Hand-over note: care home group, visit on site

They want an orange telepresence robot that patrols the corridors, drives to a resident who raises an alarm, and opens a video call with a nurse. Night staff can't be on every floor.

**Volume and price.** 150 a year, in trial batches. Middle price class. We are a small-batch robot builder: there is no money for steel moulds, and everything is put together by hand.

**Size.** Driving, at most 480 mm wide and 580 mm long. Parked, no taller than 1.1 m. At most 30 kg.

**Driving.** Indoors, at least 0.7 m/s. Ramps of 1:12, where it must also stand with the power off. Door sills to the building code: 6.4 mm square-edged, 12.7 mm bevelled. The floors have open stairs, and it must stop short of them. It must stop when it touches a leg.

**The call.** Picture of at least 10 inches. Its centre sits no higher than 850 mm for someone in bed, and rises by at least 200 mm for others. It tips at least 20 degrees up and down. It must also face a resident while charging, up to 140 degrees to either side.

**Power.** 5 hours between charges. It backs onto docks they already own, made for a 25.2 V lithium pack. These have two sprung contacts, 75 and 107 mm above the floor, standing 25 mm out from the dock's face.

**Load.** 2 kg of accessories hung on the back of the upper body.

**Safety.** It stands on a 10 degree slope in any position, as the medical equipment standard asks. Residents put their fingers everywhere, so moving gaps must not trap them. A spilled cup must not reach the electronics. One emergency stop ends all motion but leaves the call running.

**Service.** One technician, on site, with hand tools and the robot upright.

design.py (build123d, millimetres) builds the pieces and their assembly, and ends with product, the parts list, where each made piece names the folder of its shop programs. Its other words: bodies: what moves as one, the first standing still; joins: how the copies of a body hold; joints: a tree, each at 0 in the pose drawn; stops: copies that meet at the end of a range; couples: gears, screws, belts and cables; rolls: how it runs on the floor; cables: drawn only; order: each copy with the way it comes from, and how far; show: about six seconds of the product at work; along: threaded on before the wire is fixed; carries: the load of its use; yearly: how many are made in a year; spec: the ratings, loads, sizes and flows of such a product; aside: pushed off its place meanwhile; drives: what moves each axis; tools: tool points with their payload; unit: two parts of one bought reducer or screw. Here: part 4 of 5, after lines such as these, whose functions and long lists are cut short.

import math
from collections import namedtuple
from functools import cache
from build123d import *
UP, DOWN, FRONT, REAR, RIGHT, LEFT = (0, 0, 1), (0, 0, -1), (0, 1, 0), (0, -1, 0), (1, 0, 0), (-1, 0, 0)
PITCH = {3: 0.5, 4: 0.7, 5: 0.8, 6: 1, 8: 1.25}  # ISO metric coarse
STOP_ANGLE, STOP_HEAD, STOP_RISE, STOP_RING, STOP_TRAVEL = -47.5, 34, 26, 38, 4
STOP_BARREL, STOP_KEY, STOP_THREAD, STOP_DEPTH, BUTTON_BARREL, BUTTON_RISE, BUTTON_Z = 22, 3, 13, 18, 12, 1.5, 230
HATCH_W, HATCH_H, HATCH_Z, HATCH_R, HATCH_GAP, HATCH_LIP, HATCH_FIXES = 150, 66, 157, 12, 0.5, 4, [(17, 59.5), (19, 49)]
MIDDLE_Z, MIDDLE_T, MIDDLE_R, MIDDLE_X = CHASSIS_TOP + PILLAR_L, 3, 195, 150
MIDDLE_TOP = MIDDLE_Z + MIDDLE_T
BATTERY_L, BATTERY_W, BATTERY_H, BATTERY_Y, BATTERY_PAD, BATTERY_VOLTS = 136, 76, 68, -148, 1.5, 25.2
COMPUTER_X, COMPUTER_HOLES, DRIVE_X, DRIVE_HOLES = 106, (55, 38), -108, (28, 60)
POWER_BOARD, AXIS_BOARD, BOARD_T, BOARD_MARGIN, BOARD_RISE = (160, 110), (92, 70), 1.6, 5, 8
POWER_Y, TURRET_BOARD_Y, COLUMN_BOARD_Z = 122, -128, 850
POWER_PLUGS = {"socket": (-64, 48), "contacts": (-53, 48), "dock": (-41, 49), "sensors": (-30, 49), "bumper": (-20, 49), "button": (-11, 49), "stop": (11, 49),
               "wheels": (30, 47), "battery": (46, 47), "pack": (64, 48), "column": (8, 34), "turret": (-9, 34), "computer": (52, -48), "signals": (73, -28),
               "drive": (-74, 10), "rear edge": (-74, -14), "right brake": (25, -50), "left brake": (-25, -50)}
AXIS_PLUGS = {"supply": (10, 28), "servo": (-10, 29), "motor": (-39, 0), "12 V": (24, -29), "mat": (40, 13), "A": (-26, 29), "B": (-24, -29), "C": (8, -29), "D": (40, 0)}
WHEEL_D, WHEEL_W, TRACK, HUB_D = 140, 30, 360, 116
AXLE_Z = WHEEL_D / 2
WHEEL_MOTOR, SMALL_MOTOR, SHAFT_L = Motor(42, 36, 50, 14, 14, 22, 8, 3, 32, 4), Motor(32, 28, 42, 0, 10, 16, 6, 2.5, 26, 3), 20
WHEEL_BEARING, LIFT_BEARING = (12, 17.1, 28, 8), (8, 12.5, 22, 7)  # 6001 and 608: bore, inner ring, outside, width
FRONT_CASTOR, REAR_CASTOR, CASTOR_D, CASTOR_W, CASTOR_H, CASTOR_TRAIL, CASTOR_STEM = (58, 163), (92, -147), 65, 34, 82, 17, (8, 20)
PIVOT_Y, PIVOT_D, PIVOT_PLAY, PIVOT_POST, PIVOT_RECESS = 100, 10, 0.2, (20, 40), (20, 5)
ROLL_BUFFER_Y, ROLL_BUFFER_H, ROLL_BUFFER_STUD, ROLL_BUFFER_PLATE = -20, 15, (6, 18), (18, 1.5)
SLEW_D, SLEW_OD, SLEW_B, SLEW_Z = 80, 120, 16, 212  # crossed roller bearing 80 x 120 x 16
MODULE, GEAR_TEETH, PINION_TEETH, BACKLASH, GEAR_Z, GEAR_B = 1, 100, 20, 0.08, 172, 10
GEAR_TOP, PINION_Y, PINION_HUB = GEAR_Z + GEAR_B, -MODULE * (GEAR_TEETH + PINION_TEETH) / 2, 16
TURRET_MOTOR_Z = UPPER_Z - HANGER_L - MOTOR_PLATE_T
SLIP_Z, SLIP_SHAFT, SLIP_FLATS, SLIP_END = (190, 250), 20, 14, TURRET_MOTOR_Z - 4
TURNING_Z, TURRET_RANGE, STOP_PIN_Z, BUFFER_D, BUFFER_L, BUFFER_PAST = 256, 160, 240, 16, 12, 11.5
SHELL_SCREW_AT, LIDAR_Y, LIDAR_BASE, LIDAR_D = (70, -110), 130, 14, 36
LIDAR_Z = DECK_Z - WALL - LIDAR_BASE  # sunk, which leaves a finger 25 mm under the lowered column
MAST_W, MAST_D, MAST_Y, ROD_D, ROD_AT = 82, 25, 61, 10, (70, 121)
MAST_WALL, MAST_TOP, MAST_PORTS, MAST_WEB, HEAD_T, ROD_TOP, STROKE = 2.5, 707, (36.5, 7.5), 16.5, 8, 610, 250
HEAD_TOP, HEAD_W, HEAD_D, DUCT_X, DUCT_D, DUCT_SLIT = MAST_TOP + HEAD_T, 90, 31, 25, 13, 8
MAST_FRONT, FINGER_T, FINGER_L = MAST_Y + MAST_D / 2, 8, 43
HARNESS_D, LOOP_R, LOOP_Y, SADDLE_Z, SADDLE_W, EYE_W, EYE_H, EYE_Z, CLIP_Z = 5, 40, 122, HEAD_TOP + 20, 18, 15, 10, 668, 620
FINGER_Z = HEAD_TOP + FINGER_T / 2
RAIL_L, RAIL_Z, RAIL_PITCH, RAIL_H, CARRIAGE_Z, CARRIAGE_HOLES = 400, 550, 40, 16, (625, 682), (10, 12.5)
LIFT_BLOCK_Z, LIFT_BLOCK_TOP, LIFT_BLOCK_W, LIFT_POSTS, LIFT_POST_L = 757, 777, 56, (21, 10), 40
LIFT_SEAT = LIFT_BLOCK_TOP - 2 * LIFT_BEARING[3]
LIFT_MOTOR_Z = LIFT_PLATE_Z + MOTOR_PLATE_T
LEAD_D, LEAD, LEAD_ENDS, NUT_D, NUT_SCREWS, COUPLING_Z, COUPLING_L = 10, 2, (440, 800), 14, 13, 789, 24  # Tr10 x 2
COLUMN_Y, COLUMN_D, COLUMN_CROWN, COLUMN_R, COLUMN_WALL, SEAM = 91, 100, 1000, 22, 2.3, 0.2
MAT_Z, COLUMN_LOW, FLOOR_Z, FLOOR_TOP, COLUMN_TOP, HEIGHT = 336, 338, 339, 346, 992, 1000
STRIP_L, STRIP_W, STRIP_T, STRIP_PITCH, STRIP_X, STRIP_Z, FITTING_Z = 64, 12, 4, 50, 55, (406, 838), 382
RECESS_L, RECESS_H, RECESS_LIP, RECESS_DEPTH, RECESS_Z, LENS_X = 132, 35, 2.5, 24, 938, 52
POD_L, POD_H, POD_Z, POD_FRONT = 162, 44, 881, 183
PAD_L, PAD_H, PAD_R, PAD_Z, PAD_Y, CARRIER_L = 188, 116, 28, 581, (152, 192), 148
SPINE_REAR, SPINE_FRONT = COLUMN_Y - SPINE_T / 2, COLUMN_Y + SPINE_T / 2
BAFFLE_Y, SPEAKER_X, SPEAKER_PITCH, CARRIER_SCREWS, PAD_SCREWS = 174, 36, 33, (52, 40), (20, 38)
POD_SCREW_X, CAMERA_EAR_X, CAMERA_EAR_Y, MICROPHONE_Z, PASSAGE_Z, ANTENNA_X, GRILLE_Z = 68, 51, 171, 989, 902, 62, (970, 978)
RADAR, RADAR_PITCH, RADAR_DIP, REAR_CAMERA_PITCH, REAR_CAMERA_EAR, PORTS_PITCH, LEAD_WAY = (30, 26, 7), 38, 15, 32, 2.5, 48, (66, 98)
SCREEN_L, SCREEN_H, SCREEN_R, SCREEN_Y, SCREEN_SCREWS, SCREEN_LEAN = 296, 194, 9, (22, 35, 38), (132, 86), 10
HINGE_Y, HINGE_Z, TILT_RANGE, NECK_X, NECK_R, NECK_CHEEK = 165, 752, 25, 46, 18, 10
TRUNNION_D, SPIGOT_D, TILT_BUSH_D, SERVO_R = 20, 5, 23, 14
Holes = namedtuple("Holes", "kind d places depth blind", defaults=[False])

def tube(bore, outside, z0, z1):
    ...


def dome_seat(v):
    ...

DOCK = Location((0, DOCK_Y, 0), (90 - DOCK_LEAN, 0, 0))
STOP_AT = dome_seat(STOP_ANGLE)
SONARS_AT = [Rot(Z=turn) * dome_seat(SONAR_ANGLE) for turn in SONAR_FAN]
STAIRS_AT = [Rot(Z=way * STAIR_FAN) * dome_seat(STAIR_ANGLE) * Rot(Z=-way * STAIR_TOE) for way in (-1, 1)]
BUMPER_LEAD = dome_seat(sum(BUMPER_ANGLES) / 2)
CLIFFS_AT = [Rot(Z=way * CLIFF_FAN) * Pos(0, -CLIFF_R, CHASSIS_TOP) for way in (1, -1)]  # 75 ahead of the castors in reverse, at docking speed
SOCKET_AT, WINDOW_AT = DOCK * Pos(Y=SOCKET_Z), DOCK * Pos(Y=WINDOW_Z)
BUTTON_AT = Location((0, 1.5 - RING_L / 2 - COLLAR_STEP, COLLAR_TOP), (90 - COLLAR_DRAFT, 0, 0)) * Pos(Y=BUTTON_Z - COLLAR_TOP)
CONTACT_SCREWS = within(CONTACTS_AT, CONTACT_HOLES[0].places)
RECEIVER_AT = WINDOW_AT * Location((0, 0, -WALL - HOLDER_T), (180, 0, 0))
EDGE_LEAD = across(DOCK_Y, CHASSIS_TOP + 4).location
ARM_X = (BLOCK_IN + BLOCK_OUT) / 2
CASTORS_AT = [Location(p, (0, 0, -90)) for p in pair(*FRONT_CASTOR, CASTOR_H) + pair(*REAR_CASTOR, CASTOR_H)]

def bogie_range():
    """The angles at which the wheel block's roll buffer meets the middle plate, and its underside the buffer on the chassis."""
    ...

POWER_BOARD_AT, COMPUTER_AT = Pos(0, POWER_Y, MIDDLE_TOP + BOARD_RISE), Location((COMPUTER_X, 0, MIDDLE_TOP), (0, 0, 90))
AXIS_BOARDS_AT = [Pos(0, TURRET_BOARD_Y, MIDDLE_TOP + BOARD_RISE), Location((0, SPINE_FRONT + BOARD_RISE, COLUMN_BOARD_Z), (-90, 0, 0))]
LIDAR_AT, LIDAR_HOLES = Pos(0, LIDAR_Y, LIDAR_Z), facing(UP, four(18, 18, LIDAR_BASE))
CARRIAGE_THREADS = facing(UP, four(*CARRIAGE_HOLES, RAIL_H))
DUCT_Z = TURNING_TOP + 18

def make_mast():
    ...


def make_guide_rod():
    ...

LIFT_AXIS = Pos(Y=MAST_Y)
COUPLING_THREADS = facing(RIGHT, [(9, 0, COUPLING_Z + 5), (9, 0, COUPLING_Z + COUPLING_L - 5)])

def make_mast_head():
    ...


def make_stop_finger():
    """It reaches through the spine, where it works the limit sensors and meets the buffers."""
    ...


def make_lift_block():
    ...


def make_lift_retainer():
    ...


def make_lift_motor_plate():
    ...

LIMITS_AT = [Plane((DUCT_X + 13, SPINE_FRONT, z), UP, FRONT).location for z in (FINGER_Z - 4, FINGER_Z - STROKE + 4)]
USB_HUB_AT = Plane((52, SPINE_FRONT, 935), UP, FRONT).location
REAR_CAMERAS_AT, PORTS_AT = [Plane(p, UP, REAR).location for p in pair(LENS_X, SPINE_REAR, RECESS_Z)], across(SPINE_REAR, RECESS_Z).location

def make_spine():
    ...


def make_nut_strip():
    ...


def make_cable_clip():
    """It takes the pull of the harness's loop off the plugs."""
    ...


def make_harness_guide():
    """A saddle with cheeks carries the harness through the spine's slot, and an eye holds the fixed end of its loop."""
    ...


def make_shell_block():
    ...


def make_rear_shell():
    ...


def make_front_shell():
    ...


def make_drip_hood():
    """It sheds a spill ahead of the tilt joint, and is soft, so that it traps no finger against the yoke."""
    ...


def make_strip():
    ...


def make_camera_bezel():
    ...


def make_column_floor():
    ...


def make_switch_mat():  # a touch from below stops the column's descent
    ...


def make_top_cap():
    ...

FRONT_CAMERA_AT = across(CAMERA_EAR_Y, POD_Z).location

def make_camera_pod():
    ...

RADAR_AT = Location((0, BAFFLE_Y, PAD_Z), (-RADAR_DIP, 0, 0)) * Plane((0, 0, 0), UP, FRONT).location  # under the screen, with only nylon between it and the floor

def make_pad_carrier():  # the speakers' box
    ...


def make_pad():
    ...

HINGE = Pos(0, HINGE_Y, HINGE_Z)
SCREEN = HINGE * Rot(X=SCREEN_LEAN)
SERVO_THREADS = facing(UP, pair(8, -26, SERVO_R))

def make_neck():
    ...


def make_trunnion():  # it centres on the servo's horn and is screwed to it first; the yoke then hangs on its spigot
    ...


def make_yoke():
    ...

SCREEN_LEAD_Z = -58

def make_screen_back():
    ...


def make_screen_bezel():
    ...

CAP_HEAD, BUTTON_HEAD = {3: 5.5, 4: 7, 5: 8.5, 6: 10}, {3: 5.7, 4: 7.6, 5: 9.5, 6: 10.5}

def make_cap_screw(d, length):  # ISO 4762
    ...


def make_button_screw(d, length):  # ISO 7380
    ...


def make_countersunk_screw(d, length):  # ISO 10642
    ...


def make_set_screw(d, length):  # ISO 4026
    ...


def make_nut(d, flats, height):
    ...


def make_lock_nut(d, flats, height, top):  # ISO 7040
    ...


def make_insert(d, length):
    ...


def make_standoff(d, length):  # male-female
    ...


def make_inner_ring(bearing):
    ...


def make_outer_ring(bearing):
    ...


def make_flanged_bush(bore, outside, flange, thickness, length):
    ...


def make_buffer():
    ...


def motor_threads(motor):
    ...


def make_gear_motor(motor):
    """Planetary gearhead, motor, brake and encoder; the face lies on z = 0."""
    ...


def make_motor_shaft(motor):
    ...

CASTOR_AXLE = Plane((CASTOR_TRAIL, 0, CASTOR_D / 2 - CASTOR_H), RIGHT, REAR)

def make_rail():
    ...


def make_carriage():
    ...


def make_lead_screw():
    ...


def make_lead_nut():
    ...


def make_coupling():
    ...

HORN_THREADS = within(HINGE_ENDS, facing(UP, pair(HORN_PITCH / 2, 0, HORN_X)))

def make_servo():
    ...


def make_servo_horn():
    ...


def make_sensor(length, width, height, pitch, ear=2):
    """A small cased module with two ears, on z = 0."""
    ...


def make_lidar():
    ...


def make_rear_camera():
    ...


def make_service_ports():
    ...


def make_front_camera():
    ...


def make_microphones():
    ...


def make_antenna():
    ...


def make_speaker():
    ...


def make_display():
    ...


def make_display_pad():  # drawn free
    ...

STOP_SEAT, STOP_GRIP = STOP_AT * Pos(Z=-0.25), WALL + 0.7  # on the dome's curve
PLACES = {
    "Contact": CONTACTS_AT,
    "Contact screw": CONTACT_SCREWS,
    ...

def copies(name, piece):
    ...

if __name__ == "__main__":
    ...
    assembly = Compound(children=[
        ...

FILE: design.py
        *copies("Shell screw", make_countersunk_screw(3, 6)),  # Shell screw
        *copies("Deck screw", make_button_screw(3, 8)),  # Deck screw
        LIDAR_AT * make_lidar(),  # Lidar-1
        *copies("Lidar screw", make_button_screw(3, 8)),  # Lidar screw
        Location() * make_mast(),  # Mast-1
        *copies("Mast screw", make_countersunk_screw(5, 20)),  # Mast screw
        *copies("Guide rod", make_guide_rod()),  # Guide rod
        *copies("Rod screw", make_countersunk_screw(5, 16)),  # Rod screw
        Location() * make_mast_head(),  # Mast head-1
        *copies("Head screw", make_cap_screw(5, 20)),  # Head screw
        Location() * make_stop_finger(),  # Stop finger-1
        *copies("Finger screw", make_cap_screw(5, 25)),  # Finger screw
        *copies("Mast grommet", make_flanged_bush(DUCT_D - 1.4, DUCT_D + 0.3, DUCT_D + 2, 1, MAST_WALL + 1)),  # Mast grommet
        *copies("Head grommet", make_flanged_bush(DUCT_D - 1.4, DUCT_D + 0.3, DUCT_D + 2, 1, HEAD_T + 1)),  # Head grommet
        *copies("Carriage", make_carriage()),  # Carriage
        *copies("Carriage screw", make_cap_screw(3, 6)),  # Carriage screw
        Plane((0, SPINE_REAR, RAIL_Z), UP, REAR).location * make_rail(),  # Rail-1
        *copies("Rail screw", make_cap_screw(3, 12)),  # Rail screw
        Location() * make_nut_strip(),  # Nut strip-1
        Location() * make_spine(),  # Spine-1
        LIFT_AXIS * make_lead_nut(),  # Lead nut-1
        *copies("Nut screw", make_cap_screw(3, 12)),  # Nut screw
        LIFT_AXIS * make_lead_screw(),  # Lead screw-1
        Location() * make_lift_block(),  # Lift block-1
        *copies("Lift block screw", make_button_screw(5, 12)),  # Lift block screw
        Location() * make_lift_retainer(),  # Lift retainer-1
        Location() * make_lift_motor_plate(),  # Lift motor plate-1
        *copies("Lift bearing outer", make_outer_ring(LIFT_BEARING)),  # Lift bearing outer
        *copies("Lift bearing inner", make_inner_ring(LIFT_BEARING)),  # Lift bearing inner
        LIFT_AXIS * Pos(Z=LIFT_BLOCK_TOP + 1) * make_lock_nut(8, 13, 6.8, 9.2),  # Bearing nut-1
        LIFT_AXIS * Pos(Z=LIFT_BLOCK_TOP) * tube(8.1, 12, 0, 1),  # Bearing shim-1
        LIFT_AXIS * make_coupling(),  # Coupling-1
        *copies("Coupling set screw", make_set_screw(3, 6)),  # Coupling set screw
        *copies("Lift post", make_standoff(3, 40)),  # Lift post
        *copies("Lift plate screw", make_cap_screw(3, 8)),  # Lift plate screw
        *copies("Lift motor screw", make_countersunk_screw(3, 8)),  # Lift motor screw
        LIFT_AXIS * Location((0, 0, LIFT_MOTOR_Z), (180, 0, 180)) * make_gear_motor(SMALL_MOTOR),  # Lift motor-1
        LIFT_AXIS * Location((0, 0, LIFT_MOTOR_Z), (180, 0, 0)) * make_motor_shaft(SMALL_MOTOR),  # Lift motor shaft-1
        *copies("Lift buffer", make_buffer()),  # Lift buffer
        *copies("Lift buffer screw", make_button_screw(6, 25)),  # Lift buffer screw
        *copies("Lift buffer nut", make_lock_nut(6, 10, 5.2, 7)),  # Lift buffer nut
        Location() * make_cable_clip(),  # Cable clip-1
        Location() * make_harness_guide(),  # Harness guide-1
        *copies("Guide screw", make_cap_screw(3, 10)),  # Guide screw
        *copies("Clip screw", make_cap_screw(3, 6)),  # Clip screw
        *copies("Limit sensor", make_sensor(16, 14, 10, 24)),  # Limit sensor
        *copies("Limit screw", make_cap_screw(3, 6)),  # Limit screw
        *copies("Column board post", make_standoff(3, 8)),  # Column board post
        *copies("Column board screw", make_cap_screw(3, 6)),  # Column board screw
        Location() * make_column_floor(),  # Column floor-1
        Location() * make_switch_mat(),  # Switch mat-1
        *copies("Floor screw", make_cap_screw(3, 12)),  # Floor screw
        *copies("Shell block", make_shell_block()),  # Shell block
        *copies("Block screw", make_cap_screw(3, 12)),  # Block screw
        Location() * make_rear_shell(),  # Rear shell-1
        Location() * make_front_shell(),  # Front shell-1
        Location() * make_drip_hood(),  # Drip hood-1
        *copies("Front screw", make_button_screw(3, 12)),  # Front screw
        *copies("Strip", make_strip()),  # Strip
        *copies("Strip screw", make_countersunk_screw(3, 16)),  # Strip screw
        *copies("Fitting screw", make_button_screw(4, 6)),  # Fitting screw
        *copies("Fitting washer", tube(4.3, 9, 0, 0.8)),  # Fitting washer
        *copies("Fitting nut", make_nut(4, 7, 2.2)),  # Fitting nut
        Location() * make_camera_bezel(),  # Camera bezel-1
        *copies("Rear camera", make_rear_camera()),  # Rear camera
        *copies("Rear camera screw", make_cap_screw(3, 5)),  # Rear camera screw
        PORTS_AT * make_service_ports(),  # Service ports-1
        *copies("Ports screw", make_cap_screw(3, 5)),  # Ports screw
        RADAR_AT * make_sensor(*RADAR, RADAR_PITCH),  # Radar-1
        *copies("Radar screw", make_cap_screw(3, 6)),  # Radar screw
        USB_HUB_AT * make_sensor(44, 26, 10, 52),  # USB hub-1
        *copies("USB hub screw", make_cap_screw(3, 5)),  # USB hub screw
        Location() * make_top_cap(),  # Top cap-1
        *copies("Cap screw", make_cap_screw(3, 12)),  # Cap screw
        Pos(0, COLUMN_Y, MICROPHONE_Z) * make_microphones(),  # Microphones-1
        *copies("Microphone screw", make_button_screw(3, 6)),  # Microphone screw
        *copies("Antenna", make_antenna()),  # Antenna
        Location() * make_camera_pod(),  # Camera pod-1
        *copies("Pod screw", make_button_screw(3, 10)),  # Pod screw
        FRONT_CAMERA_AT * make_front_camera(),  # Front camera-1
        *copies("Front camera screw", make_cap_screw(3, 8)),  # Front camera screw
        Location() * make_pad_carrier(),  # Pad carrier-1
        *copies("Carrier screw", make_button_screw(3, 10)),  # Carrier screw
        Location() * make_pad(),  # Pad-1
        *copies("Pad screw", make_cap_screw(3, 12)),  # Pad screw
        *copies("Speaker", make_speaker()),  # Speaker
        *copies("Speaker screw", make_button_screw(3, 8)),  # Speaker screw
        Location() * make_neck(),  # Neck-1
        *copies("Neck screw", make_cap_screw(4, 16)),  # Neck screw
        HINGE * make_servo(),  # Servo-1
        *copies("Servo screw", make_countersunk_screw(3, 8)),  # Servo screw
        SCREEN * make_servo_horn(),  # Servo horn-1
        *copies("Tilt bush", make_flanged_bush(TRUNNION_D, TILT_BUSH_D, 30, 1.5, 11.5)),  # Tilt bush
        *copies("Trunnion", make_trunnion()),  # Trunnion
        SCREEN * make_yoke(),  # Yoke-1
        *copies("Horn screw", make_cap_screw(3, 30)),  # Horn screw
        *copies("Yoke screw", make_cap_screw(3, 8)),  # Yoke screw
        SCREEN * make_screen_back(),  # Screen back-1
        SCREEN * make_screen_bezel(),  # Screen bezel-1
        SCREEN * make_display(),  # Display-1
        *copies("Display pad", make_display_pad()),  # Display pad
        *copies("Vesa screw", make_button_screw(4, 8)),  # Vesa screw
        *copies("Corner screw", make_countersunk_screw(3, 10)),  # Corner screw
        *copies("Lug insert", make_insert(4, 8)),  # Lug insert
        *copies("Holder insert", make_insert(3, 5)),  # Holder insert
        *copies("Hatch insert", make_insert(3, 5)),  # Hatch insert
        *copies("Floor insert", make_insert(3, 5)),  # Floor insert
        *copies("Cap insert", make_insert(3, 5)),  # Cap insert
        *copies("Pod insert", make_insert(3, 5)),  # Pod insert
        *copies("Carrier insert", make_insert(3, 5)),  # Carrier insert
        *copies("Pad insert", make_insert(3, 5)),  # Pad insert
        *copies("Neck insert", make_insert(4, 8)),  # Neck insert
        *copies("Vesa insert", make_insert(4, 6)),  # Vesa insert
        *copies("Bezel insert", make_insert(3, 5)),  # Bezel insert
    ])


# ---------------------------------------------------------------- product

def every(*names):
    """All copies of these pieces; a name with a number stands for itself."""
    return [copy for name in names for copy in ([name] if name[-1].isdigit() else [f"{name}-{k + 1}" for k in range(len(PLACES.get(name, [0])))])]


def share(part, *names, of=2):
    """One of the equal shares of these pieces' copies: one side's, or one pair's."""
    return [copy for name in names for copy in every(name)[part * len(every(name)) // of:(part + 1) * len(every(name)) // of]]


def axis_of(place):
    return [round(v, 5) for v in Plane(place).z_dir]


def put(way, travel, *names):
    return {"put": every(*names), "from": list(way), "travel": travel}


def first(*names):
    return {"put": every(*names)}


def fit(*names, travel=45):
    """Steps that bring fasteners and fittings in along their own axes."""
    ways = {}
    for copy in every(*names):
        name, number = copy.rsplit("-", 1)
        ways.setdefault((name, *axis_of(PLACES[name][int(number) - 1])), []).append(copy)
    return [put(way[1:], travel, *group) for way, group in ways.items()]


def group(name, way, travel, *steps):
    return [{"group": name, "steps": list(steps)}, {"put": ["@" + name], "from": list(way), "travel": travel}]


def with_inserts(piece):
    return [first(piece), *fit(INSERTS[piece], travel=12)]


def made(folder, material, finish):
    return {"folder": folder, "material": material, "finish": finish}


def unit(name, material, finish, grams, threads=()):
    return {"bought": name, "material": material, "finish": finish, "grams": grams, **({"threads": threads} if threads else {})}


def male(d, pitch, z0, z1):
    return {"male": True, "d": d, "pitch": pitch, "from": [0, 0, z0], "to": [0, 0, z1]}


def female(d, pitch, z0, z1):
    return {**male(d, pitch, z0, z1), "male": False}


def tapped(table):
    return [{"male": False, "d": h.d, "pitch": PITCH[h.d], "from": list(at.position), "to": list((at * Pos(Z=-h.depth)).position)} for h in table for at in h.places]


def standoff(d, length):
    return unit(f"male-female hexagon standoff M{d} x {length} + {2 * d}, {CAP_HEAD[d]} across flats, brass", "brass", "brass", round(0.0074 * CAP_HEAD[d] ** 2 * length, 1),
                [male(d, PITCH[d], -1.5 * PITCH[d], -2 * d), female(d, PITCH[d], length, length - 2 * d)])


def hinge(name, on, at, axis, **more):
    return {"name": name, "type": "hinge", "on": on, "moves": name, "at": list(at), "axis": list(axis), **more}


def castor(k):
    return put(DOWN, 40, *share(k, "Castor mount", "Castor hood", "Castor wheels", of=4))


def bogie(side):
    """It is built aside and slid on the pivot bar; the wheel follows."""
    out, inward, own = (RIGHT, LEFT)[side], (LEFT, RIGHT)[side], lambda *names: share(side, *names)
    return [*group(f"bogie {side + 1}", out, 170,
                   first(*own("Wheel block")), *fit(*own("Pivot bush", "Flange dowel")),
                   *[put(out, 30, *share(2 * side + k, "Wheel bearing outer", "Wheel bearing inner", of=4)) for k in (0, 1)],
                   put(out, 20, *own("Wheel retainer")), *fit(*own("Retainer screw")),
                   *group(f"wheel motor {side + 1}", inward, 90,
                          first(*own("Wheel motor", "Wheel motor shaft")), put(out, 30, *own("Motor flange")), *fit(*own("Wheel motor screw")),
                          put(out, 30, *own("Axle")), *fit(*own("Axle set screw"))),
                   *fit(*own("Flange screw", "Key")), put(UP, 30, *own("Castor arm")), *fit(*own("Arm screw")),
                   put(UP, 30, *own("Roll buffer", "Roll buffer stud"))),
            *fit(*own("Pivot washer", "Pivot screw")), put(out, 50, *own("Wheel hub", "Tyre")), *fit(*own("Wheel washer", "Wheel screw")),
            castor(side), *fit(f"Castor nut-{side + 1}")]


def cable(d, colour="black", **runs):
    """A cable through the corners given on each body, bent at 3.3 diameters or at a corner's fourth number; between two bodies it hangs free."""
    through = []
    for body, corners in runs.items():
        points, radii = zip(*[(Vector(*tuple(p)[:3]), (*p, 3.3 * d)[3]) for p in corners])
        ways = [(b - a).normalized() for a, b in zip(points, points[1:])]
        stations = [(points[0], ways[0])]
        for corner, radius, before, after in zip(points[1:], radii[1:], ways, ways[1:]):
            lead = radius * math.tan(math.radians(before.get_angle(after) / 2))
            stations += [(corner - before * lead, before), (corner + after * lead, after)]
        through += [[body, [round(v, 2) for v in at], [round(v, 3) for v in way]] for at, way in [*stations, (points[-1], ways[-1])]]
    return {"d": d, "finish": f"{colour} rubber", "through": through}


def out_of(place, x, y, *heights):
    return [(place * Pos(x, y, z)).position for z in heights]


def power_plug(name, rise, along=0):
    return out_of(POWER_BOARD_AT, POWER_PLUGS[name][0] + along, POWER_PLUGS[name][1], BOARD_T, rise)

def axis_plug(board, name, rise):
    return out_of(AXIS_BOARDS_AT[board], *AXIS_PLUGS[name], BOARD_T, rise)


def usb_port(row, side, rise):
    return out_of(USB_HUB_AT, 14 * row, 6 * side, 10, rise)


def harness(side, end):
    """From the slip ring it rises inside the mast, crosses the guide's saddle, and hangs in a loop that takes up the lift."""
    apart, low = 2.7 * side, LOOP_Z - LOOP_R + 2.7 * side
    x, leg, top = apart - DUCT_X, LOOP_R - apart, 14 - apart
    return cable(HARNESS_D,
                 turret=[(apart, 6, SLIP_Z[1]), (apart, 6, DUCT_Z), (x, 25 + side, DUCT_Z), (x, MAST_Y, DUCT_Z), (x, MAST_Y, SADDLE_Z), (x, LOOP_Y, SADDLE_Z),
                         (x, LOOP_Y, MAST_TOP), (-leg, LOOP_Y, EYE_Z + EYE_H), (-leg, LOOP_Y, EYE_Z - EYE_H)],
                 column=[(-leg, LOOP_Y, LOOP_Z + 5), (-leg, LOOP_Y, low, leg - 0.5), (leg, LOOP_Y, low, leg - 0.5), (leg, LOOP_Y, CLIP_Z + 20), (top, LOOP_Y, CLIP_Z + 70),
                         (top, LOOP_Y, HINGE_Z + 45), *end])


def dome_lead(d, colour, lane, start, plug, along=0):
    """It is tied along the inside of the dome, passes outside the upper plate when that is lifted, and is plugged in through the hatch."""
    rise = 32 + 5 * lane
    return cable(d, colour, base=[*start, *[(-LOOM_X, y, MIDDLE_TOP + BOARD_RISE + rise) for y in (-120, 120)], *power_plug(plug, rise, along)[::-1]])


def bogie_lead(d, x, y, *rest):
    """It leaves the motor toward the pivot, where the bogie moves least, and turns back in a loop under the middle plate."""
    turn, back = PIVOT_Y - 12, MIDDLE_Z - 7
    start = [(x, WHEEL_MOTOR.d / 2, AXLE_Z), (x, turn - 18, AXLE_Z)]
    return cable(d, **{"right bogie" if x > 0 else "left bogie": start}, base=[(x, turn, back - 18), (x, turn, back, 17), (x, y, back), *rest])


def under_skin(depth, *stations):
    """Points inside the dome's front, each by its turn from straight ahead and its angle from the top."""
    return [(Rot(Z=turn) * dome_seat(angle) * Pos(Z=-depth)).position for turn, angle in stations]


def slip_ring_lead(x, y, z):
    return [(x, y, z), (x, y, SLIP_END)]


def battery_lead(x, z):
    return [(x, 0, z), (x, -50, z), (x, -50, 85), (x, BATTERY_Y + BATTERY_L / 2, 85)]


LOOP_Z, PORT_Z, LOOM_X = EYE_Z - EYE_H - STROKE / 2, MIDDLE_TOP + 13, 152
DRIVE_FACE, COMPUTER_FACE, COMPUTER_END = DRIVE_X + 32, COMPUTER_X - 42, 50
FRONT_SENSORS = [STAIRS_AT[0], *SONARS_AT, STAIRS_AT[1]]
CABLES = [
    # supply
    *[cable(3.6, colour, base=[*power_plug("battery", 38, 3.6 * pole), (46 + 3.6 * pole, 45, 163), *battery_lead(25 + 2.5 * pole, 147)]) for colour, pole in (("red", 1), ("black", -1))],
    cable(3, base=[*power_plug("pack", 24), (58, 45, 149), *battery_lead(33, 147)]),
    *[cable(3, colour, base=[*power_plug("wheels", 32, 2.5 * pole), (-56, 48 - 2.5 * pole, 157), (-56, 48 - 2.5 * pole, PORT_Z), (DRIVE_FACE, 48 - 2.5 * pole, PORT_Z)])
      for colour, pole in (("red", -1), ("black", 1))],
    cable(4, base=[*power_plug("computer", 24), (83, 72, 138), (83, COMPUTER_END, 138)]),
    cable(5, base=[*power_plug("turret", 24), (-4, 50, 149), (-14, 0, 149), (-24, -45, 146), (-22, -82, 146), *axis_plug(0, "supply", 21)[::-1]]),
    cable(HARNESS_D, base=[*power_plug("column", 24), (3, 50, 149), (3, 24, 137), *slip_ring_lead(3, 0, 137)]),
    cable(HARNESS_D, base=[(COMPUTER_FACE, -6, 137), *slip_ring_lead(-1, -6, 137)]),
    harness(1, axis_plug(1, "supply", 21.5)[::-1]),
    harness(-1, [(46, LOOP_Y, COLUMN_BOARD_Z), *usb_port(-1, -1, 29.5)[::-1]]),
    # the dome's and the collar's leads
    dome_lead(3, "black", 0, [*out_of(SOCKET_AT, 0, 0, -13, -24), (-34, -220, 92), (-48, -208, 118), (-66, -184, 140)], "socket"),
    dome_lead(2.5, "black", 1, [*out_of(CONTACT_SCREWS[1], 0, 0, -16, -25), (-44, -220, 78), (-52, -210, 114), (-70, -186, 143)], "contacts", -2.5),
    dome_lead(2.5, "red", 2, [*out_of(CONTACT_SCREWS[3], 0, 0, -16, -23), (-58, -190, 148)], "contacts", 2.5),
    dome_lead(4, "grey", 3, [*out_of(RECEIVER_AT, -18, 0, 9, 18), (-56, -188, 155)], "dock"),
    dome_lead(4, "yellow", 4, [(STOP_SEAT * Pos(x, -3, -STOP_DEPTH - 2.5)).position for x in (-5.25, -30)] + [(-75, -175, 174)], "stop"),
    cable(3, base=[*out_of(BUTTON_AT, 0, 0, -18, -55), (-95, -50, 215), (-95, 50, 215), (-11, 90, 215), (-11, 90, 186), *power_plug("button", 61)[::-1]]),
    cable(3, "yellow", base=[*out_of(BUMPER_LEAD, 0, 0, 0, -16), *under_skin(8, (-10, 72), (-28, 72), (-28, 63)), *out_of(STAIRS_AT[0], 3, 5, -29, -14)]),
    cable(3, "yellow", base=[*out_of(STAIRS_AT[0], -3, 5, -14, -29), *under_skin(9, *[(turn, 63) for turn in (-24, -8, 8, 24)]), *out_of(STAIRS_AT[1], 3, 5, -29, -14)]),
    cable(3, "yellow", base=[*out_of(STAIRS_AT[1], 3, -5, -14, -25), (-60, 185, 156), (-34, 184, 150), *power_plug("bumper", 24)[::-1]]),
    *[cable(3, "grey", base=[*out_of(a, -3, 0, -14, -25), *out_of(b, 3, 0, -25, -14)]) for a, b in zip(FRONT_SENSORS, FRONT_SENSORS[1:])],
    cable(3, "grey", base=[*out_of(STAIRS_AT[1], -3, -5, -14, -28), (-66, 182, 146), (-46, 184, 143), *power_plug("sensors", 18)[::-1]]),
    # drives
    cable(4, "grey", base=[*power_plug("signals", 22), (92, 72, 135), (92, COMPUTER_END, 135)]),
    cable(3, "grey", base=[*power_plug("drive", 17), (-96, 105, 134), (-96, 55, 134)]),
    bogie_lead(5, 11, 42, (11, 42, 153), (-30, 22, 155), (-62, 22, 134), (DRIVE_FACE, 22, 134)),
    bogie_lead(5, -11, 42, (-11, 42, 144), (-62, 32, 134), (DRIVE_FACE, 32, 134)),
    *[bogie_lead(2.5, x, 52, (x, 52, 141), *power_plug(plug, 16)[::-1]) for x, plug in ((25, "right brake"), (-25, "left brake"))],
    cable(4, base=[*axis_plug(0, "motor", 22), (-39, PINION_Y, 147), (-39, PINION_Y, TURRET_MOTOR_Z - 75), (-17, PINION_Y, TURRET_MOTOR_Z - 75)]),
    cable(4, column=[*axis_plug(1, "motor", 20), (0, 120.5, LIFT_MOTOR_Z + 75), (0, MAST_Y + 17, LIFT_MOTOR_Z + 75)]),
    cable(3, column=[*axis_plug(1, "servo", 17.5), (-10, 118, HINGE_Z), (-10, HINGE_Y - 34, HINGE_Z)]),
    # sensors
    cable(3, "grey", base=[*axis_plug(0, "A", 35), (-78, -90, 160), (-78, 52, GEAR_TOP + 5), (-18, 52, GEAR_TOP + 5)]),
    *[cable(2.5, "grey", base=[*out_of(at, 0, 0, 9, 57), *out_of(at, 0, 14, 70, 96), *axis_plug(0, port, 16)[::-1]]) for at, port in zip(CLIFFS_AT, "DB")],
    cable(3, "yellow", base=[*out_of(EDGE_LEAD, 0, 0, 0, -19), (0, -229, 64), (44, -224, 64), (48, -205, 100), (66, -125, 100), (113, -114, 100), (113, -114, 170), (80, -60, 170), (80, 75, 170),
                             *power_plug("rear edge", 45)[::-1]]),
    cable(3, "grey", base=[(COMPUTER_FACE, 5, PORT_Z), *slip_ring_lead(-4, 5, PORT_Z)]),
    cable(3, "grey", turret=[(10, 10, SLIP_Z[1]), (10, 10, 276), (50, 35, 276), (50, LIDAR_Y, LIDAR_Z + 7), (23, LIDAR_Y, LIDAR_Z + 7)]),
    cable(3, "grey", column=[*axis_plug(1, "D", 13), (LEAD_WAY[0], 113.5, COLUMN_BOARD_Z), (*LEAD_WAY, 815), (*LEAD_WAY, FINGER_Z), (DUCT_X + 20, LEAD_WAY[1], FINGER_Z)]),
    cable(3, "grey", column=[(x, LEAD_WAY[1], z) for x, z in ((DUCT_X + 20, FINGER_Z - 8), (LEAD_WAY[0], FINGER_Z - 8), (LEAD_WAY[0], 540))]
          + [(DUCT_X + 12, 114, 515), *out_of(LIMITS_AT[1], 0, 0, 21, 10)]),
    cable(2.5, "yellow", column=[*axis_plug(1, "mat", 11), (LEAD_WAY[0], 111.5, 825), (LEAD_WAY[0], LEAD_WAY[1] + 5, 800), (LEAD_WAY[0], LEAD_WAY[1] + 5, FLOOR_Z)]),
    cable(3, "grey", column=[*axis_plug(1, "C", 13), (0, 113.5, 800), (0, 113.5, PAD_Z + 3), *out_of(RADAR_AT, 0, 0, -12, 0)]),
    # cameras, ports, sound and display
    cable(3, column=[*axis_plug(1, "12 V", 14), (24, 114.5, 935), *usb_port(0, -1, 22)[::-1]]),
    cable(3, column=[*usb_port(0, 1, 37), (28, 129.5, PASSAGE_Z), (28, 72, PASSAGE_Z), (28, 72, RECESS_Z), (LENS_X - 12, 72, RECESS_Z)]),
    cable(3, column=[*usb_port(0.5, 1, 41), (-28, 133.5, 925), (-28, 110, PASSAGE_Z), (-28, 72, PASSAGE_Z), (-28, 72, RECESS_Z), (12 - LENS_X, 72, RECESS_Z)]),
    cable(3.5, column=[*usb_port(0.5, -1, 28), (12, 120.5, 936), (12, 120.5, PASSAGE_Z + 6), (12, 79, PASSAGE_Z + 6), (12, 79, RECESS_Z - 8)]),
    cable(3.5, column=[*usb_port(1, -1, 34), (12, 126.5, 949), (0, 126.5, POD_Z), (0, CAMERA_EAR_Y - 14, POD_Z)]),
    cable(3, column=[*usb_port(1, 1, 22), (50, 114.5, 968), (12, 114.5, 968), (12, 114.5, MICROPHONE_Z - BOARD_T)]),
    *[cable(1.2, column=[*out_of(USB_HUB_AT, 20, 2 * side, 10, 15), (50 + 2 * side, 107.5, 978), (ANTENNA_X * side, 107.5, 978), (ANTENNA_X * side, 107.5, HEIGHT - 4)]) for side in (1, -1)],
    *[cable(1.4, colour, column=[(x - 12, 113, MICROPHONE_Z - BOARD_T), (x - 12, 113, 965 - x / 2), (x - 66.5, 108, 920 - x / 2), (x - 66.5, 108, 680), (x - 66.5, 132, 610), (x - 30, 135, 595 + x),
                                 (x, 135, PAD_Z - 2), (x, 164 - abs(2 * x), PAD_Z - 2), (math.copysign(SPEAKER_X - 15, x), 164 - abs(2 * x), PAD_Z - 2)])
      for x, colour in zip((-2.7, -0.9, 0.9, 2.7), ("red", "black", "black", "red"))],
    cable(4, column=[*usb_port(-1, 1, 26), (58, 118.5, 835), (DUCT_X, 118, 790), (DUCT_X, 118, HINGE_Z), (DUCT_X, HINGE_Y - 20, HINGE_Z), (DUCT_X, HINGE_Y - 20, HINGE_Z - 45)],
          screen=[(SCREEN * Pos(DUCT_X, y, SCREEN_LEAD_Z)).position for y in (SCREEN_Y[0], SCREEN_Y[1] - 5)]),
]

ORANGE, ALUMINIUM, SHEET_ALUMINIUM, STEEL = "#ff6410 paint", "aluminium 6061-T6", "aluminium 5052-H32", "structural steel S355"
WHEEL_UNIT = "brushless planetary gear motor 42 mm, 24 V 50 W, 20:1, 110 rpm, 2 N m, Hall sensors, 1024-line encoder and spring-applied brake 0.12 N m, 14 mm long"
TURRET_UNIT = "planetary gear motor 32 mm, 24 V 15 W, 50:1, 60 rpm, 0.8 N m, encoder"
LIFT_UNIT = "planetary gear motor 32 mm, 24 V 25 W, 5:1, 600 rpm, 0.25 N m, encoder"
SERVO = "bus servo 12 V (10 to 14.8 V), 200:1, 1.5 N m, stall 3 N m at 1.4 A, absolute encoder, two horns"
LEAD_SET = "lead screw Tr10 x 2, 360 long with machined end, and bronze flange nut"
RAIL = "profile rail and carriage miniature 15, standard, 400 long, 4.61 kN"
SLEW = "crossed roller bearing 80 x 120 x 16, split outer ring, 42.1 kN"
SLIP_RING = "capsule slip ring 42 x 60, six rings of 5 A, one USB 3 and one USB 2 channel, with plugs"
WHEEL = "polyurethane drive wheel 140 x 30 on an aluminium hub, bore 12 with keyway"
CASTOR = "twin-wheel swivel castor 65, threaded stem M8, soft tread, 40 kg"
STOP = "emergency stop button 22 mm, short body, 34 mm head, twist release, 2 NC, 3 A"
BUTTON = "metal panel push button 12 mm, momentary, two poles, 2 A"
BUFFER = "rubber stop bush 16 x 12 on a steel sleeve for M6"
ROLL_BUFFER = "rubber foot with stud 20 x 15, M6 x 18, 17 kg"
INSERTS = {"Dock holder": "Holder insert", "Hatch frame": "Hatch insert", "Column floor": "Floor insert", "Top cap": "Cap insert", "Camera pod": "Pod insert", "Pad carrier": "Carrier insert",
           "Pad": "Pad insert", "Neck": "Neck insert", "Screen back": "Vesa insert", "Screen bezel": "Bezel insert"}
WHEEL_PARTS = ("Axle", "Wheel motor shaft", "Wheel bearing inner", "Wheel hub", "Tyre", "Key", "Axle set screw", "Wheel washer", "Wheel screw")
BOGIE_PARTS = ("Wheel block", "Motor flange", "Wheel retainer", "Wheel motor", "Wheel bearing outer", "Wheel motor screw", "Flange screw", "Flange dowel", "Retainer screw",
               "Pivot bush", "Castor arm", "Arm screw", "Roll buffer", "Roll buffer stud")
BOGIES = ("right bogie", "left bogie")
DOCK_OUT, DOCK_IN, STOP_OUT, STOP_IN = axis_of(DOCK), axis_of(RECEIVER_AT), axis_of(STOP_AT), axis_of(STOP_AT * Rot(X=180))
HATCH_IN = axis_of(dome_seat(HATCH_FIXES[1][1]) * Rot(X=180))
SCREEN_OUT, SCREEN_IN = axis_of(SCREEN * Rot(X=-90)), axis_of(SCREEN * Rot(X=90))

product = {
    "name": "Elder-care patrol and telepresence robot",
    "yearly": 150,  # trial batches
    # Shoulder screws, set screws, and the screws of motors, wheels and gear are set with medium threadlocker, which is no piece
    "pieces": {
        "Chassis": made("chassis", STEEL, "zinc steel"),
        "Dome": made("dome", "ABS", ORANGE),
        "Tray": made("tray", "ABS", "#55586a plastic"),
        "Collar": made("collar", "ABS", ORANGE),
        "Window": made("window", "acrylic", "#4a4650 plastic"),
        "Contact": made("contact", "brass C260", "nickel"),
        "Dock holder": made("dock_holder", "PA12", "black plastic"),
        "Contact screw": {"bought": "ISO10642 M3x16", "finish": "stainless steel"},
        "Contact nut": {"bought": "ISO4032 M3"},
        "Dock receiver": unit("infrared docking receiver and time-of-flight ranging module, 5 V, RS-485", "abs", "black plastic", 12),
        "Receiver screw": {"bought": "ISO4762 M3x6"},
        "Charge socket": {"bought": "JACK 5.5x2.1"},
        "Socket nut": {"bought": "ISO4035 M8x1"},
        "Stop body": unit(STOP, "pa6", "yellow plastic", 14, [male(STOP_BARREL, 1.5, -13, -0.5)]),
        "Stop head": unit(STOP, "pa6", "#b3121b plastic", 9),
        "Stop nut": unit(STOP, "pa6", "grey plastic", 4, [female(STOP_BARREL, 1.5, -STOP_GRIP - 6, -STOP_GRIP)]),
        "Stop contacts": unit(STOP, "pa6", "grey plastic", 4),
        "Power button": unit(BUTTON, "stainless steel 304", "stainless steel", 6, [male(BUTTON_BARREL, 0.75, -12, 0)]),
        "Button nut": unit(BUTTON, "brass", "nickel", 1, [female(BUTTON_BARREL, 0.75, 0, 3)]),
        "Sonar": unit("ultrasonic range sensor 16 mm, 40 kHz, 5 V, RS-485", "abs", "black plastic", 6),
        "Bumper edge": unit("pressure-sensitive safety edge 17 x 15 with 8.2 k end resistor and wire duct, self-adhesive, 450 long", "rubber EPDM", "black rubber", 90),
        "Rear edge": unit("pressure-sensitive safety edge 13 x 13 with 8.2 k end resistor, self-adhesive, 300 long", "rubber EPDM", "grey rubber", 47),
        "Right edge": unit("pressure-sensitive safety edge 17 x 15 with 8.2 k end resistor, self-adhesive, 410 long, for the right flank", "rubber EPDM", "black rubber", 82),
        "Left edge": unit("pressure-sensitive safety edge 17 x 15 with 8.2 k end resistor, self-adhesive, 410 long, for the left flank", "rubber EPDM", "black rubber", 82),
        "Edge carrier": made("edge_carrier", "PA12", "#55586a plastic"),
        "Edge screw": {"bought": "ISO4762 M3x12"},
        "Stair sensor": unit("time-of-flight cliff sensor for a 20 mm hole, angled window, 1 m, 100 Hz, 5 V, RS-485 and a solid-state output", "abs", "black plastic", 7),
        "Hatch": made("hatch", "PA12", ORANGE),
        "Hatch frame": made("hatch_frame", "PA12", "black plastic"),
        "Hatch screw": {"bought": "ISO7380 M3x8", "finish": "stainless steel"},
        "Collar gasket": unit("closed-cell EPDM foam sealing strip 9 x 3, self-adhesive, 1020 long", "EPDM foam", "black rubber", 4.5),
        "Dome lug": made("dome_lug", "PA12", "black plastic"),
        "Dome screw": {"bought": "ISO7380 M4x10", "finish": "stainless steel"},
        "Lug screw": {"bought": "ISO7380 M4x10"},
        "Tray screw": {"bought": "ISO7380 M3x5"},
        "Collar post": standoff(3, 50),
        "Collar screw": {"bought": "ISO10642 M3x8"},
        "Wheel block": made("wheel_block", ALUMINIUM, "aluminium"),
        "Motor flange": made("motor_flange", ALUMINIUM, "aluminium"),
        "Wheel retainer": made("wheel_retainer", STEEL, "zinc steel"),
        "Axle": made("axle", "steel C45", "blackened steel"),
        "Wheel motor": unit(WHEEL_UNIT, "steel", "black paint", 790, tapped(motor_threads(WHEEL_MOTOR))),
        "Wheel motor shaft": unit(WHEEL_UNIT, "steel C45", "steel", 11),
        "Wheel bearing outer": {"bought": "BEARING 6001"},
        "Wheel bearing inner": {"bought": "BEARING 6001"},
        "Wheel hub": unit(WHEEL, "aluminium", "aluminium", 290),
        "Tyre": unit(WHEEL, "polyurethane", "dark grey plastic", 165),
        "Key": unit("parallel key DIN6885 A 4 x 4 x 16, steel C45", "steel C45", "bright steel", 1.9),
        "Axle set screw": {"bought": "ISO4026 M4x5"},
        "Wheel washer": unit("penny washer M5 x 20", "steel", "zinc steel", 3),
        "Wheel screw": {"bought": "ISO7380 M5x12"},
        "Wheel motor screw": {"bought": "ISO10642 M4x10"},
        "Flange screw": {"bought": "ISO4762 M4x12"},
        "Retainer screw": {"bought": "ISO7380 M3x8"},
        "Flange dowel": {"bought": "ISO2338 3x10"},
        "Pivot bush": unit("flanged plain bush 10 x 12 x 10, flange 18, plastic", "filled pa6 with solid lubricant", "dark grey plastic", 0.71),
        "Castor bridge": made("castor_bridge", ALUMINIUM, "aluminium"),
        "Castor arm": made("castor_arm", ALUMINIUM, "aluminium"),
        "Arm screw": {"bought": "ISO4762 M5x35"},
        "Pivot bar": made("pivot_bar", "steel C45", "blackened steel"),
        "Pivot post": made("pivot_post", ALUMINIUM, "aluminium"),
        "Pivot set screw": {"bought": "ISO4026 M5x12"},
        "Bogie buffer": {"bought": "FOOT 20x3"},
        "Roll buffer": unit(ROLL_BUFFER, "rubber", "black rubber", 4.3),
        "Roll buffer stud": unit(ROLL_BUFFER, "steel", "zinc steel", 6.4, [male(ROLL_BUFFER_STUD[0], 1, 0, ROLL_BUFFER_STUD[1])]),
        "Castor post": made("castor_post", ALUMINIUM, "aluminium"),
        "Castor mount": unit(CASTOR, "steel", "zinc steel", 58, [male(CASTOR_STEM[0], 1.25, 0, CASTOR_STEM[1])]),
        "Castor hood": unit(CASTOR, "pa6", "black plastic", 42),
        "Castor wheels": unit(CASTOR, "pa6", "dark grey plastic", 58),
        "Castor nut": {"bought": "ISO7040 M8"},
        "Post screw": {"bought": "ISO7380 M5x12"},
        "Bridge screw": {"bought": "ISO7380 M5x12"},
        "Pivot washer": unit("large washer ISO 7093 M5 x 15", "steel", "zinc steel", 1.5),
        "Pivot screw": {"bought": "ISO7380 M5x12"},
        "Pillar": made("pillar", ALUMINIUM, "aluminium"),
        "Pillar screw": {"bought": "ISO7380 M6x16"},
        "Pillar stud": {"bought": "ISO4026 M6x25"},
        "Battery": unit("lithium-ion battery pack 25.2 V 10 Ah with protection board, thermistor, switch input and CAN", "lithium cells", "blue plastic", 1500),
        "Battery pad": unit("EPDM rubber sheet 136 x 76 x 1.5, self-adhesive", "rubber", "black rubber", 19),
        "Battery strap": made("battery_strap", SHEET_ALUMINIUM, "aluminium"),
        "Strap screw": {"bought": "ISO4762 M3x5"},
        "Cliff sensor": unit("infrared cliff sensor module 5 V", "abs", "black plastic", 4),
        "Cliff screw": {"bought": "ISO4762 M3x6"},
        "Middle plate": made("middle_plate", ALUMINIUM, "aluminium"),
        "Power board": made("power_board", "FR4", "green plastic"),
        "Axis board": made("axis_board", "FR4", "green plastic"),
        "Board post": standoff(3, 8),
        "Board screw": {"bought": "ISO4762 M3x6"},
        "Computer": unit("embedded computer 12 V 20 W with cooler, CAN, RS-485, watchdog outputs and inertial unit", "aluminium", "dark grey paint", 520),
        "Wheel drive": unit("two-channel brushless drive 24 V (18 to 48 V), 2 x 10 A, CAN, forward and reverse enable inputs", "aluminium", "black paint", 280),
        "Unit screw": {"bought": "ISO4762 M3x6"},
        "Upper plate": made("upper_plate", ALUMINIUM, "aluminium"),
        "Upper screw": {"bought": "ISO10642 M6x16"},
        "Bearing housing": made("bearing_housing", ALUMINIUM, "aluminium"),
        "Clamp ring": made("clamp_ring", STEEL, "zinc steel"),
        "Housing screw": {"bought": "ISO4762 M4x40"},
        "Slew outer ring": unit(SLEW, "bearing steel", "ground steel", 402),
        "Slew inner ring": unit(SLEW, "bearing steel", "ground steel", 298),
        "Turret hub": made("turret_hub", ALUMINIUM, "aluminium"),
        "Hub clamp": made("hub_clamp", ALUMINIUM, "aluminium"),
        "Hub screw": {"bought": "ISO10642 M4x40"},
        "Turret gear": made("turret_gear", "acetal (POM)", "white plastic"),
        "Gear screw": {"bought": "ISO7380 M4x16"},
        "Stop pin": unit("shoulder screw 8 x 30, M6, ISO 7379, 12.9", "alloy steel 12.9", "blackened steel", 19, [male(6, 1, -11, -2.6)]),
        "Turret buffer": unit(BUFFER, "rubber", "black rubber", 4),
        "Turret buffer screw": {"bought": "ISO7380 M6x25"},
        "Encoder ring": unit("magnetic code ring 81 x 60 x 10, absolute", "mild steel S235", "blackened steel", 180),
        "Encoder reader": unit("absolute magnetic read head, 18 bit, SSI, 5 V", "zinc", "zinc", 32),
        "Reader screw": {"bought": "ISO4762 M3x12"},
        "Slip ring": unit(SLIP_RING, "aluminium", "black paint", 140),
        "Slip ring shaft": unit(SLIP_RING, "aluminium", "aluminium", 30),
        "Slip ring screw": {"bought": "ISO4026 M5x12"},
        "Turret motor plate": made("turret_motor_plate", ALUMINIUM, "aluminium"),
        "Hanger": standoff(4, 30),
        "Hanger washer": {"bought": "ISO7089 M4"},
        "Hanger screw": {"bought": "ISO4762 M4x10"},
        "Turret motor screw": {"bought": "ISO10642 M3x8"},
        "Turret motor": unit(TURRET_UNIT, "steel", "grey zinc steel", 290, tapped(motor_threads(SMALL_MOTOR))),
        "Turret motor shaft": unit(TURRET_UNIT, "steel C45", "steel", 6),
        "Pinion": made("pinion", "steel C45", "blackened steel"),
        "Pinion set screw": {"bought": "ISO4026 M3x5"},
        "Turning plate": made("turning_plate", ALUMINIUM, "aluminium"),
        "Turning screw": {"bought": "ISO4762 M4x12"},
        "Turret floor": made("turret_floor", "ABS", "black plastic"),
        "Turret floor screw": {"bought": "ISO10642 M3x8"},
        "Turret shell": made("turret_shell", "ABS", ORANGE),
        "Deck": made("deck", SHEET_ALUMINIUM, "#c4b6b2 paint"),
        "Shell post": standoff(3, 30),
        "Shell screw": {"bought": "ISO10642 M3x6"},
        "Deck screw": {"bought": "ISO7380 M3x8", "finish": "stainless steel"},
        "Lidar": unit("enclosed scanning lidar 12 m, 5 V 1 W", "pc", "black plastic", 50, tapped([Holes("tapped", 3, LIDAR_HOLES, 7)])),
        "Lidar screw": {"bought": "ISO7380 M3x8"},
        "Mast": made("mast", "aluminium 6063-T6", ORANGE),
        "Mast screw": {"bought": "ISO10642 M5x20"},
        "Guide rod": made("guide_rod", "steel C45", "blackened steel"),
        "Rod screw": {"bought": "ISO10642 M5x16"},
        "Mast head": made("mast_head", ALUMINIUM, "aluminium"),
        "Head screw": {"bought": "ISO4762 M5x20"},
        "Stop finger": made("stop_finger", STEEL, "zinc steel"),
        "Finger screw": {"bought": "ISO4762 M5x25"},
        "Mast grommet": unit("slit rubber cable grommet for a 13 mm hole, 2.5 mm wall", "rubber", "black rubber", 0.2),
        "Head grommet": unit("slit rubber cable grommet for a 13 mm hole, 8 mm wall", "rubber", "black rubber", 0.3),
        "Carriage": unit(RAIL, "bearing steel", "ground steel", 59, tapped([Holes("tapped", 3, CARRIAGE_THREADS, 4)])),
        "Carriage screw": {"bought": "ISO4762 M3x6"},
        "Rail": unit(RAIL, "bearing steel", "ground steel", 424),
        "Rail screw": {"bought": "ISO4762 M3x12"},
        "Nut strip": made("nut_strip", STEEL, "zinc steel"),
        "Spine": made("spine", SHEET_ALUMINIUM, "aluminium"),
        "Lead nut": unit(LEAD_SET, "bronze", "bronze", 35),
        "Nut screw": {"bought": "ISO4762 M3x12"},
        "Lead screw": unit(LEAD_SET, "steel C45", "steel", 180, [male(8, 1.25, LIFT_BLOCK_TOP - 2, COUPLING_Z - 1)]),
        "Lift block": made("lift_block", ALUMINIUM, "aluminium"),
        "Lift block screw": {"bought": "ISO7380 M5x12"},
        "Lift retainer": made("lift_retainer", STEEL, "zinc steel"),
        "Lift motor plate": made("lift_motor_plate", ALUMINIUM, "aluminium"),
        "Lift bearing outer": {"bought": "BEARING 608"},
        "Lift bearing inner": {"bought": "BEARING 608"},
        "Bearing nut": {"bought": "ISO7040 M8"},
        "Bearing shim": unit("shim washer 8 x 12 x 1", "steel", "steel", 0.5),
        "Coupling": unit("beam coupling 18 x 24, bores 6 and 6", "aluminium", "aluminium", 13, tapped([Holes("tapped", 3, COUPLING_THREADS, 6)])),
        "Coupling set screw": {"bought": "ISO4026 M3x6"},
        "Lift post": standoff(3, 40),
        "Lift plate screw": {"bought": "ISO4762 M3x8"},
        "Lift motor screw": {"bought": "ISO10642 M3x8"},
        "Lift motor": unit(LIFT_UNIT, "steel", "grey zinc steel", 290, tapped(motor_threads(SMALL_MOTOR))),
        "Lift motor shaft": unit(LIFT_UNIT, "steel C45", "steel", 6),
        "Lift buffer": unit(BUFFER, "rubber", "black rubber", 4),
        "Lift buffer screw": {"bought": "ISO7380 M6x25"},
        "Lift buffer nut": {"bought": "ISO7040 M6"},
        "Cable clip": made("cable_clip", "PA12", "black plastic"),
        "Harness guide": made("harness_guide", "PA12", "black plastic"),
        "Guide screw": {"bought": "ISO4762 M3x10"},
        "Clip screw": {"bought": "ISO4762 M3x6"},
        "Limit sensor": unit("flat inductive proximity sensor, 4 mm range, 5 V", "pbt", "yellow plastic", 6),
        "Limit screw": {"bought": "ISO4762 M3x6"},
        "Column board post": standoff(3, 8),
        "Column board screw": {"bought": "ISO4762 M3x6"},
        "Column floor": made("column_floor", "PA12", ORANGE),
        "Switch mat": unit("pressure-sensitive switch mat 3 thick with 8.2 k end resistor, self-adhesive, cut to shape, trips at 25 N", "polyurethane", "black rubber", 40),
        "Floor screw": {"bought": "ISO4762 M3x12"},
        "Shell block": made("shell_block", "acetal (POM)", "black plastic"),
        "Block screw": {"bought": "ISO4762 M3x12"},
        "Rear shell": made("rear_shell", "ABS", ORANGE),
        "Front shell": made("front_shell", "ABS", ORANGE),
        "Drip hood": unit("EPDM rubber angle 31 x 12 x 1.5, self-adhesive, 104 long, cut to shape", "rubber EPDM", "black rubber", 7),
        "Front screw": {"bought": "ISO7380 M3x12", "finish": "stainless steel"},
        "Strip": made("strip", "stainless steel 304", "stainless steel"),
        "Strip screw": {"bought": "ISO10642 M3x16", "finish": "stainless steel"},
        "Fitting screw": {"bought": "ISO7380 M4x6", "finish": "stainless steel"},
        "Fitting washer": {"bought": "ISO7089 M4"},
        "Fitting nut": {"bought": "ISO4035 M4"},
        "Camera bezel": made("camera_bezel", "PA12", "#e0380c paint"),
        "Rear camera": unit("wide-angle camera module 24 x 24 x 22, USB 5 V 1 W", "aluminium", "black paint", 22),
        "Rear camera screw": {"bought": "ISO4762 M3x5"},
        "Service ports": unit("panel module with a USB-A and a USB-C socket, 5 V", "abs", "black plastic", 16),
        "Ports screw": {"bought": "ISO4762 M3x5"},
        "Radar": unit("60 GHz fall-detection radar module 5 V", "abs", "white plastic", 15),
        "Radar screw": {"bought": "ISO4762 M3x6"},
        "USB hub": unit("USB-C hub module with Wi-Fi radio and display output, 12 V", "aluminium", "black paint", 25),
        "USB hub screw": {"bought": "ISO4762 M3x5"},
        "Top cap": made("top_cap", "PA12", "#f3efe9 paint"),
        "Cap screw": {"bought": "ISO4762 M3x12"},
        "Microphones": unit("four-microphone array module with 2 x 3 W amplifier, USB 5 V", "FR4", "black plastic", 14),
        "Microphone screw": {"bought": "ISO7380 M3x6"},
        "Antenna": unit("self-adhesive Wi-Fi antenna 46 x 14", "FR4", "black plastic", 2),
        "Camera pod": made("camera_pod", "PA12", ORANGE),
        "Pod screw": {"bought": "ISO7380 M3x10"},
        "Front camera": unit("colour and depth camera 90 x 25 x 25, USB 5 V 2 W", "aluminium", "black paint", 75),
        "Front camera screw": {"bought": "ISO4762 M3x8"},
        "Pad carrier": made("pad_carrier", "PA12", ORANGE),
        "Carrier screw": {"bought": "ISO7380 M3x10"},
        "Pad": made("pad", "PA12", "#75524a paint"),
        "Pad screw": {"bought": "ISO4762 M3x12"},
        "Speaker": unit("loudspeaker 40 mm, 4 ohm, 3 W", "steel", "black paint", 44),
        "Speaker screw": {"bought": "ISO7380 M3x8"},
        "Neck": made("neck", "PA12", ORANGE),
        "Neck screw": {"bought": "ISO4762 M4x16"},
        "Servo": unit(SERVO, "aluminium", "black paint", 70, tapped([Holes("tapped", 3, SERVO_THREADS, 6)])),
        "Servo screw": {"bought": "ISO10642 M3x8"},
        "Servo horn": unit(SERVO, "steel", "steel", 25, tapped([Holes("tapped", 3, HORN_THREADS, 4.5)])),
        "Tilt bush": unit("flanged composite bush 20 x 23 x 11.5, flange 30", "mild steel strip with sintered bronze and PTFE lining", "tin-plated steel", 12),
        "Trunnion": made("trunnion", ALUMINIUM, "aluminium"),
        "Yoke": made("yoke", SHEET_ALUMINIUM, "black paint"),
        "Horn screw": {"bought": "ISO4762 M3x30"},
        "Yoke screw": {"bought": "ISO4762 M3x8"},
        "Screen back": made("screen_back", "PA12", ORANGE),
        "Screen bezel": made("screen_bezel", "PA12", ORANGE),
        "Display": unit("touch display 11.6 inch, 12 V 6 W", "glass", "black plastic", 380),
        "Display pad": unit("closed-cell EPDM foam pad 20 x 10 x 3, self-adhesive", "EPDM foam", "black rubber", 0.1),
        "Vesa screw": {"bought": "ISO7380 M4x8"},
        "Corner screw": {"bought": "ISO10642 M3x10", "finish": "stainless steel"},
        "Lug insert": {"bought": "INSERT M4x8"},
        "Holder insert": {"bought": "INSERT M3x5"},
        "Hatch insert": {"bought": "INSERT M3x5"},
        "Floor insert": {"bought": "INSERT M3x5"},
        "Cap insert": {"bought": "INSERT M3x5"},
        "Pod insert": {"bought": "INSERT M3x5"},
        "Carrier insert": {"bought": "INSERT M3x5"},
        "Pad insert": {"bought": "INSERT M3x5"},
        "Neck insert": {"bought": "INSERT M4x8"},
        "Vesa insert": {"bought": "INSERT M4x6"},
        "Bezel insert": {"bought": "INSERT M3x5"},
    },
    "bodies": {
        "base": ["Chassis-1"],
        "right wheel": share(0, *WHEEL_PARTS),
        "left wheel": share(1, *WHEEL_PARTS),
        **{name: [*share(side, *BOGIE_PARTS), *share(side, "Castor mount", "Castor nut", of=4)] for side, name in enumerate(BOGIES)},
        **{f"castor swivel {k}": [f"Castor hood-{k}"] for k in range(1, 5)},
        **{f"castor wheel {k}": [f"Castor wheels-{k}"] for k in range(1, 5)},
        "stop head": every("Stop head"),
        "turret": every("Slew inner ring", "Turret hub", "Hub clamp", "Hub screw", "Turret gear", "Gear screw", "Stop pin", "Encoder ring", "Turning plate",
                        "Turning screw", "Turret shell", "Deck", "Shell post", "Shell screw", "Deck screw", "Lidar", "Lidar screw", "Mast", "Mast screw", "Guide rod",
                        "Rod screw", "Mast head", "Head screw", "Stop finger", "Finger screw", "Mast grommet", "Head grommet", "Carriage", "Carriage screw", "Lead nut",
                        "Nut screw", "Slip ring", "Slip ring screw", "Harness guide", "Guide screw", "Turret floor", "Turret floor screw"),
        "pinion": every("Turret motor shaft", "Pinion", "Pinion set screw"),
        "column": every("Rail", "Rail screw", "Nut strip", "Spine", "Lift block", "Lift block screw", "Lift retainer", "Lift motor plate", "Lift bearing outer",
                        "Lift post", "Lift plate screw", "Lift motor screw", "Lift motor", "Lift buffer", "Lift buffer screw", "Lift buffer nut", "Cable clip",
                        "Clip screw", "Limit sensor", "Limit screw", "Column board post", "Column board screw", "Column floor", "Floor screw", "Shell block",
                        "Block screw", "Rear shell", "Front shell", "Front screw", "Strip", "Strip screw", "Fitting screw", "Fitting washer", "Fitting nut",
                        "Camera bezel", "Rear camera", "Rear camera screw", "Radar", "Radar screw", "USB hub", "USB hub screw", "Top cap", "Cap screw", "Microphones",
                        "Microphone screw", "Antenna", "Camera pod", "Pod screw", "Front camera", "Front camera screw", "Pad carrier", "Carrier screw", "Pad",
                        "Pad screw", "Speaker", "Speaker screw", "Neck", "Neck screw", "Servo", "Servo screw", "Tilt bush", "Floor insert", "Cap insert", "Pod insert",
                        "Carrier insert", "Pad insert", "Neck insert", "Axis board-2", "Switch mat", "Service ports", "Ports screw", "Drip hood"),
        "lead screw": every("Lead screw", "Lift bearing inner", "Bearing nut", "Bearing shim", "Coupling", "Coupling set screw", "Lift motor shaft"),
        "screen": every("Servo horn", "Trunnion", "Yoke", "Horn screw", "Yoke screw", "Screen back", "Screen bezel", "Display", "Vesa screw", "Corner screw", "Vesa insert",
                        "Bezel insert", "Display pad"),
    },
    "joints": [
        # the floor's shape sets the bogies: the castor rises onto a sill, and drops over its far edge
        *[hinge(name, "base", (x, PIVOT_Y, AXLE_Z), RIGHT, range=bogie_range()) for name, x in zip(BOGIES, (ARM_X, -ARM_X))],
        hinge("right wheel", "right bogie", (TRACK / 2, 0, AXLE_Z), LEFT),
        hinge("left wheel", "left bogie", (-TRACK / 2, 0, AXLE_Z), LEFT),
        hinge("turret", "base", (0, 0, SLEW_Z + SLEW_B / 2), UP, range=[-TURRET_RANGE, TURRET_RANGE]),  # the stop pin meets its buffers one degree further on
        {"name": "lift", "type": "slide", "on": "turret", "moves": "column", "at": [0, MAST_FRONT, CARRIAGE_Z[0]], "axis": UP, "range": [0, STROKE]},
        hinge("tilt", "column", HINGE.position, RIGHT, moves="screen", range=[-TILT_RANGE - SCREEN_LEAN, TILT_RANGE - SCREEN_LEAN]),
        hinge("pinion", "base", (0, PINION_Y, GEAR_Z), UP),
        hinge("lead screw", "column", (0, MAST_Y, LIFT_SEAT), UP),
        *[hinge(f"castor swivel {k}", on, at.position, UP) for k, (on, at) in enumerate(zip((*BOGIES, "base", "base"), CASTORS_AT), 1)],
        *[hinge(f"castor wheel {k}", f"castor swivel {k}", (at * CASTOR_AXLE.location).position, LEFT) for k, at in enumerate(CASTORS_AT, 1)],
        {"name": "stop", "type": "slide", "on": "base", "moves": "stop head", "at": list(STOP_SEAT.position), "axis": STOP_IN, "range": [0, STOP_TRAVEL]},  # it latches, and a twist frees it
    ],
    "stops": [
        {"joint": "lift", "at": 0, "between": ["Lift buffer-1", "Stop finger-1"]},
        {"joint": "lift", "at": STROKE, "between": ["Lift buffer-2", "Stop finger-1"]},
        *[{"joint": name, "at": angle, "between": stop}
          for k, name in enumerate(BOGIES, 1) for angle, stop in zip(bogie_range(), ([f"Roll buffer-{k}", "Middle plate-1"], [f"Wheel block-{k}", f"Bogie buffer-{k}"]))],
    ],

    "couples": [
        {"follows": "pinion", "drive": "turret", "ratio": -GEAR_TEETH / PINION_TEETH, "between": ["Pinion-1", "Turret gear-1"]},
        {"follows": "lead screw", "drive": "lift", "ratio": 360 / LEAD, "between": ["Lead screw-1", "Lead nut-1"], "unit": True},
    ],
    "drives": [
        {"joint": "right wheel", "by": ["Wheel motor-1", "Wheel motor shaft-1"], "rated": 2, "peak": 5, "speed": 660, "brake": True},  # 2.4 N m at the wheel holds 32 kg on 10 degrees, as far as the tyres grip
        {"joint": "left wheel", "by": ["Wheel motor-2", "Wheel motor shaft-2"], "rated": 2, "peak": 5, "speed": 660, "brake": True},
        {"joint": "turret", "by": ["Turret motor-1", "Turret motor shaft-1"], "rated": 3, "peak": 6, "speed": 45},
        {"joint": "lift", "by": ["Lift motor-1", "Lift motor shaft-1"], "rated": 150, "peak": 250, "speed": 20},  # the screw locks itself
        {"joint": "tilt", "by": ["Servo-1", "Servo horn-1"], "rated": 1.5, "peak": 2.5, "speed": 30},  # 26 N at most on a finger behind the screen's edge
    ],
    "tools": [{"on": "Strip-3", "at": [0, COLUMN_Y - COLUMN_D / 2, STRIP_Z[1]], "payload_kg": 2}],  # an accessory hangs on both upper strips
    "carries": [{"on": share(1, "Strip"), "newtons": 20}],
    "rolls": {"along": FRONT, "wheels": [["right wheel", "Tyre-1"], ["left wheel", "Tyre-2"], *[[f"castor wheel {k}", f"Castor wheels-{k}"] for k in range(1, 5)]]},
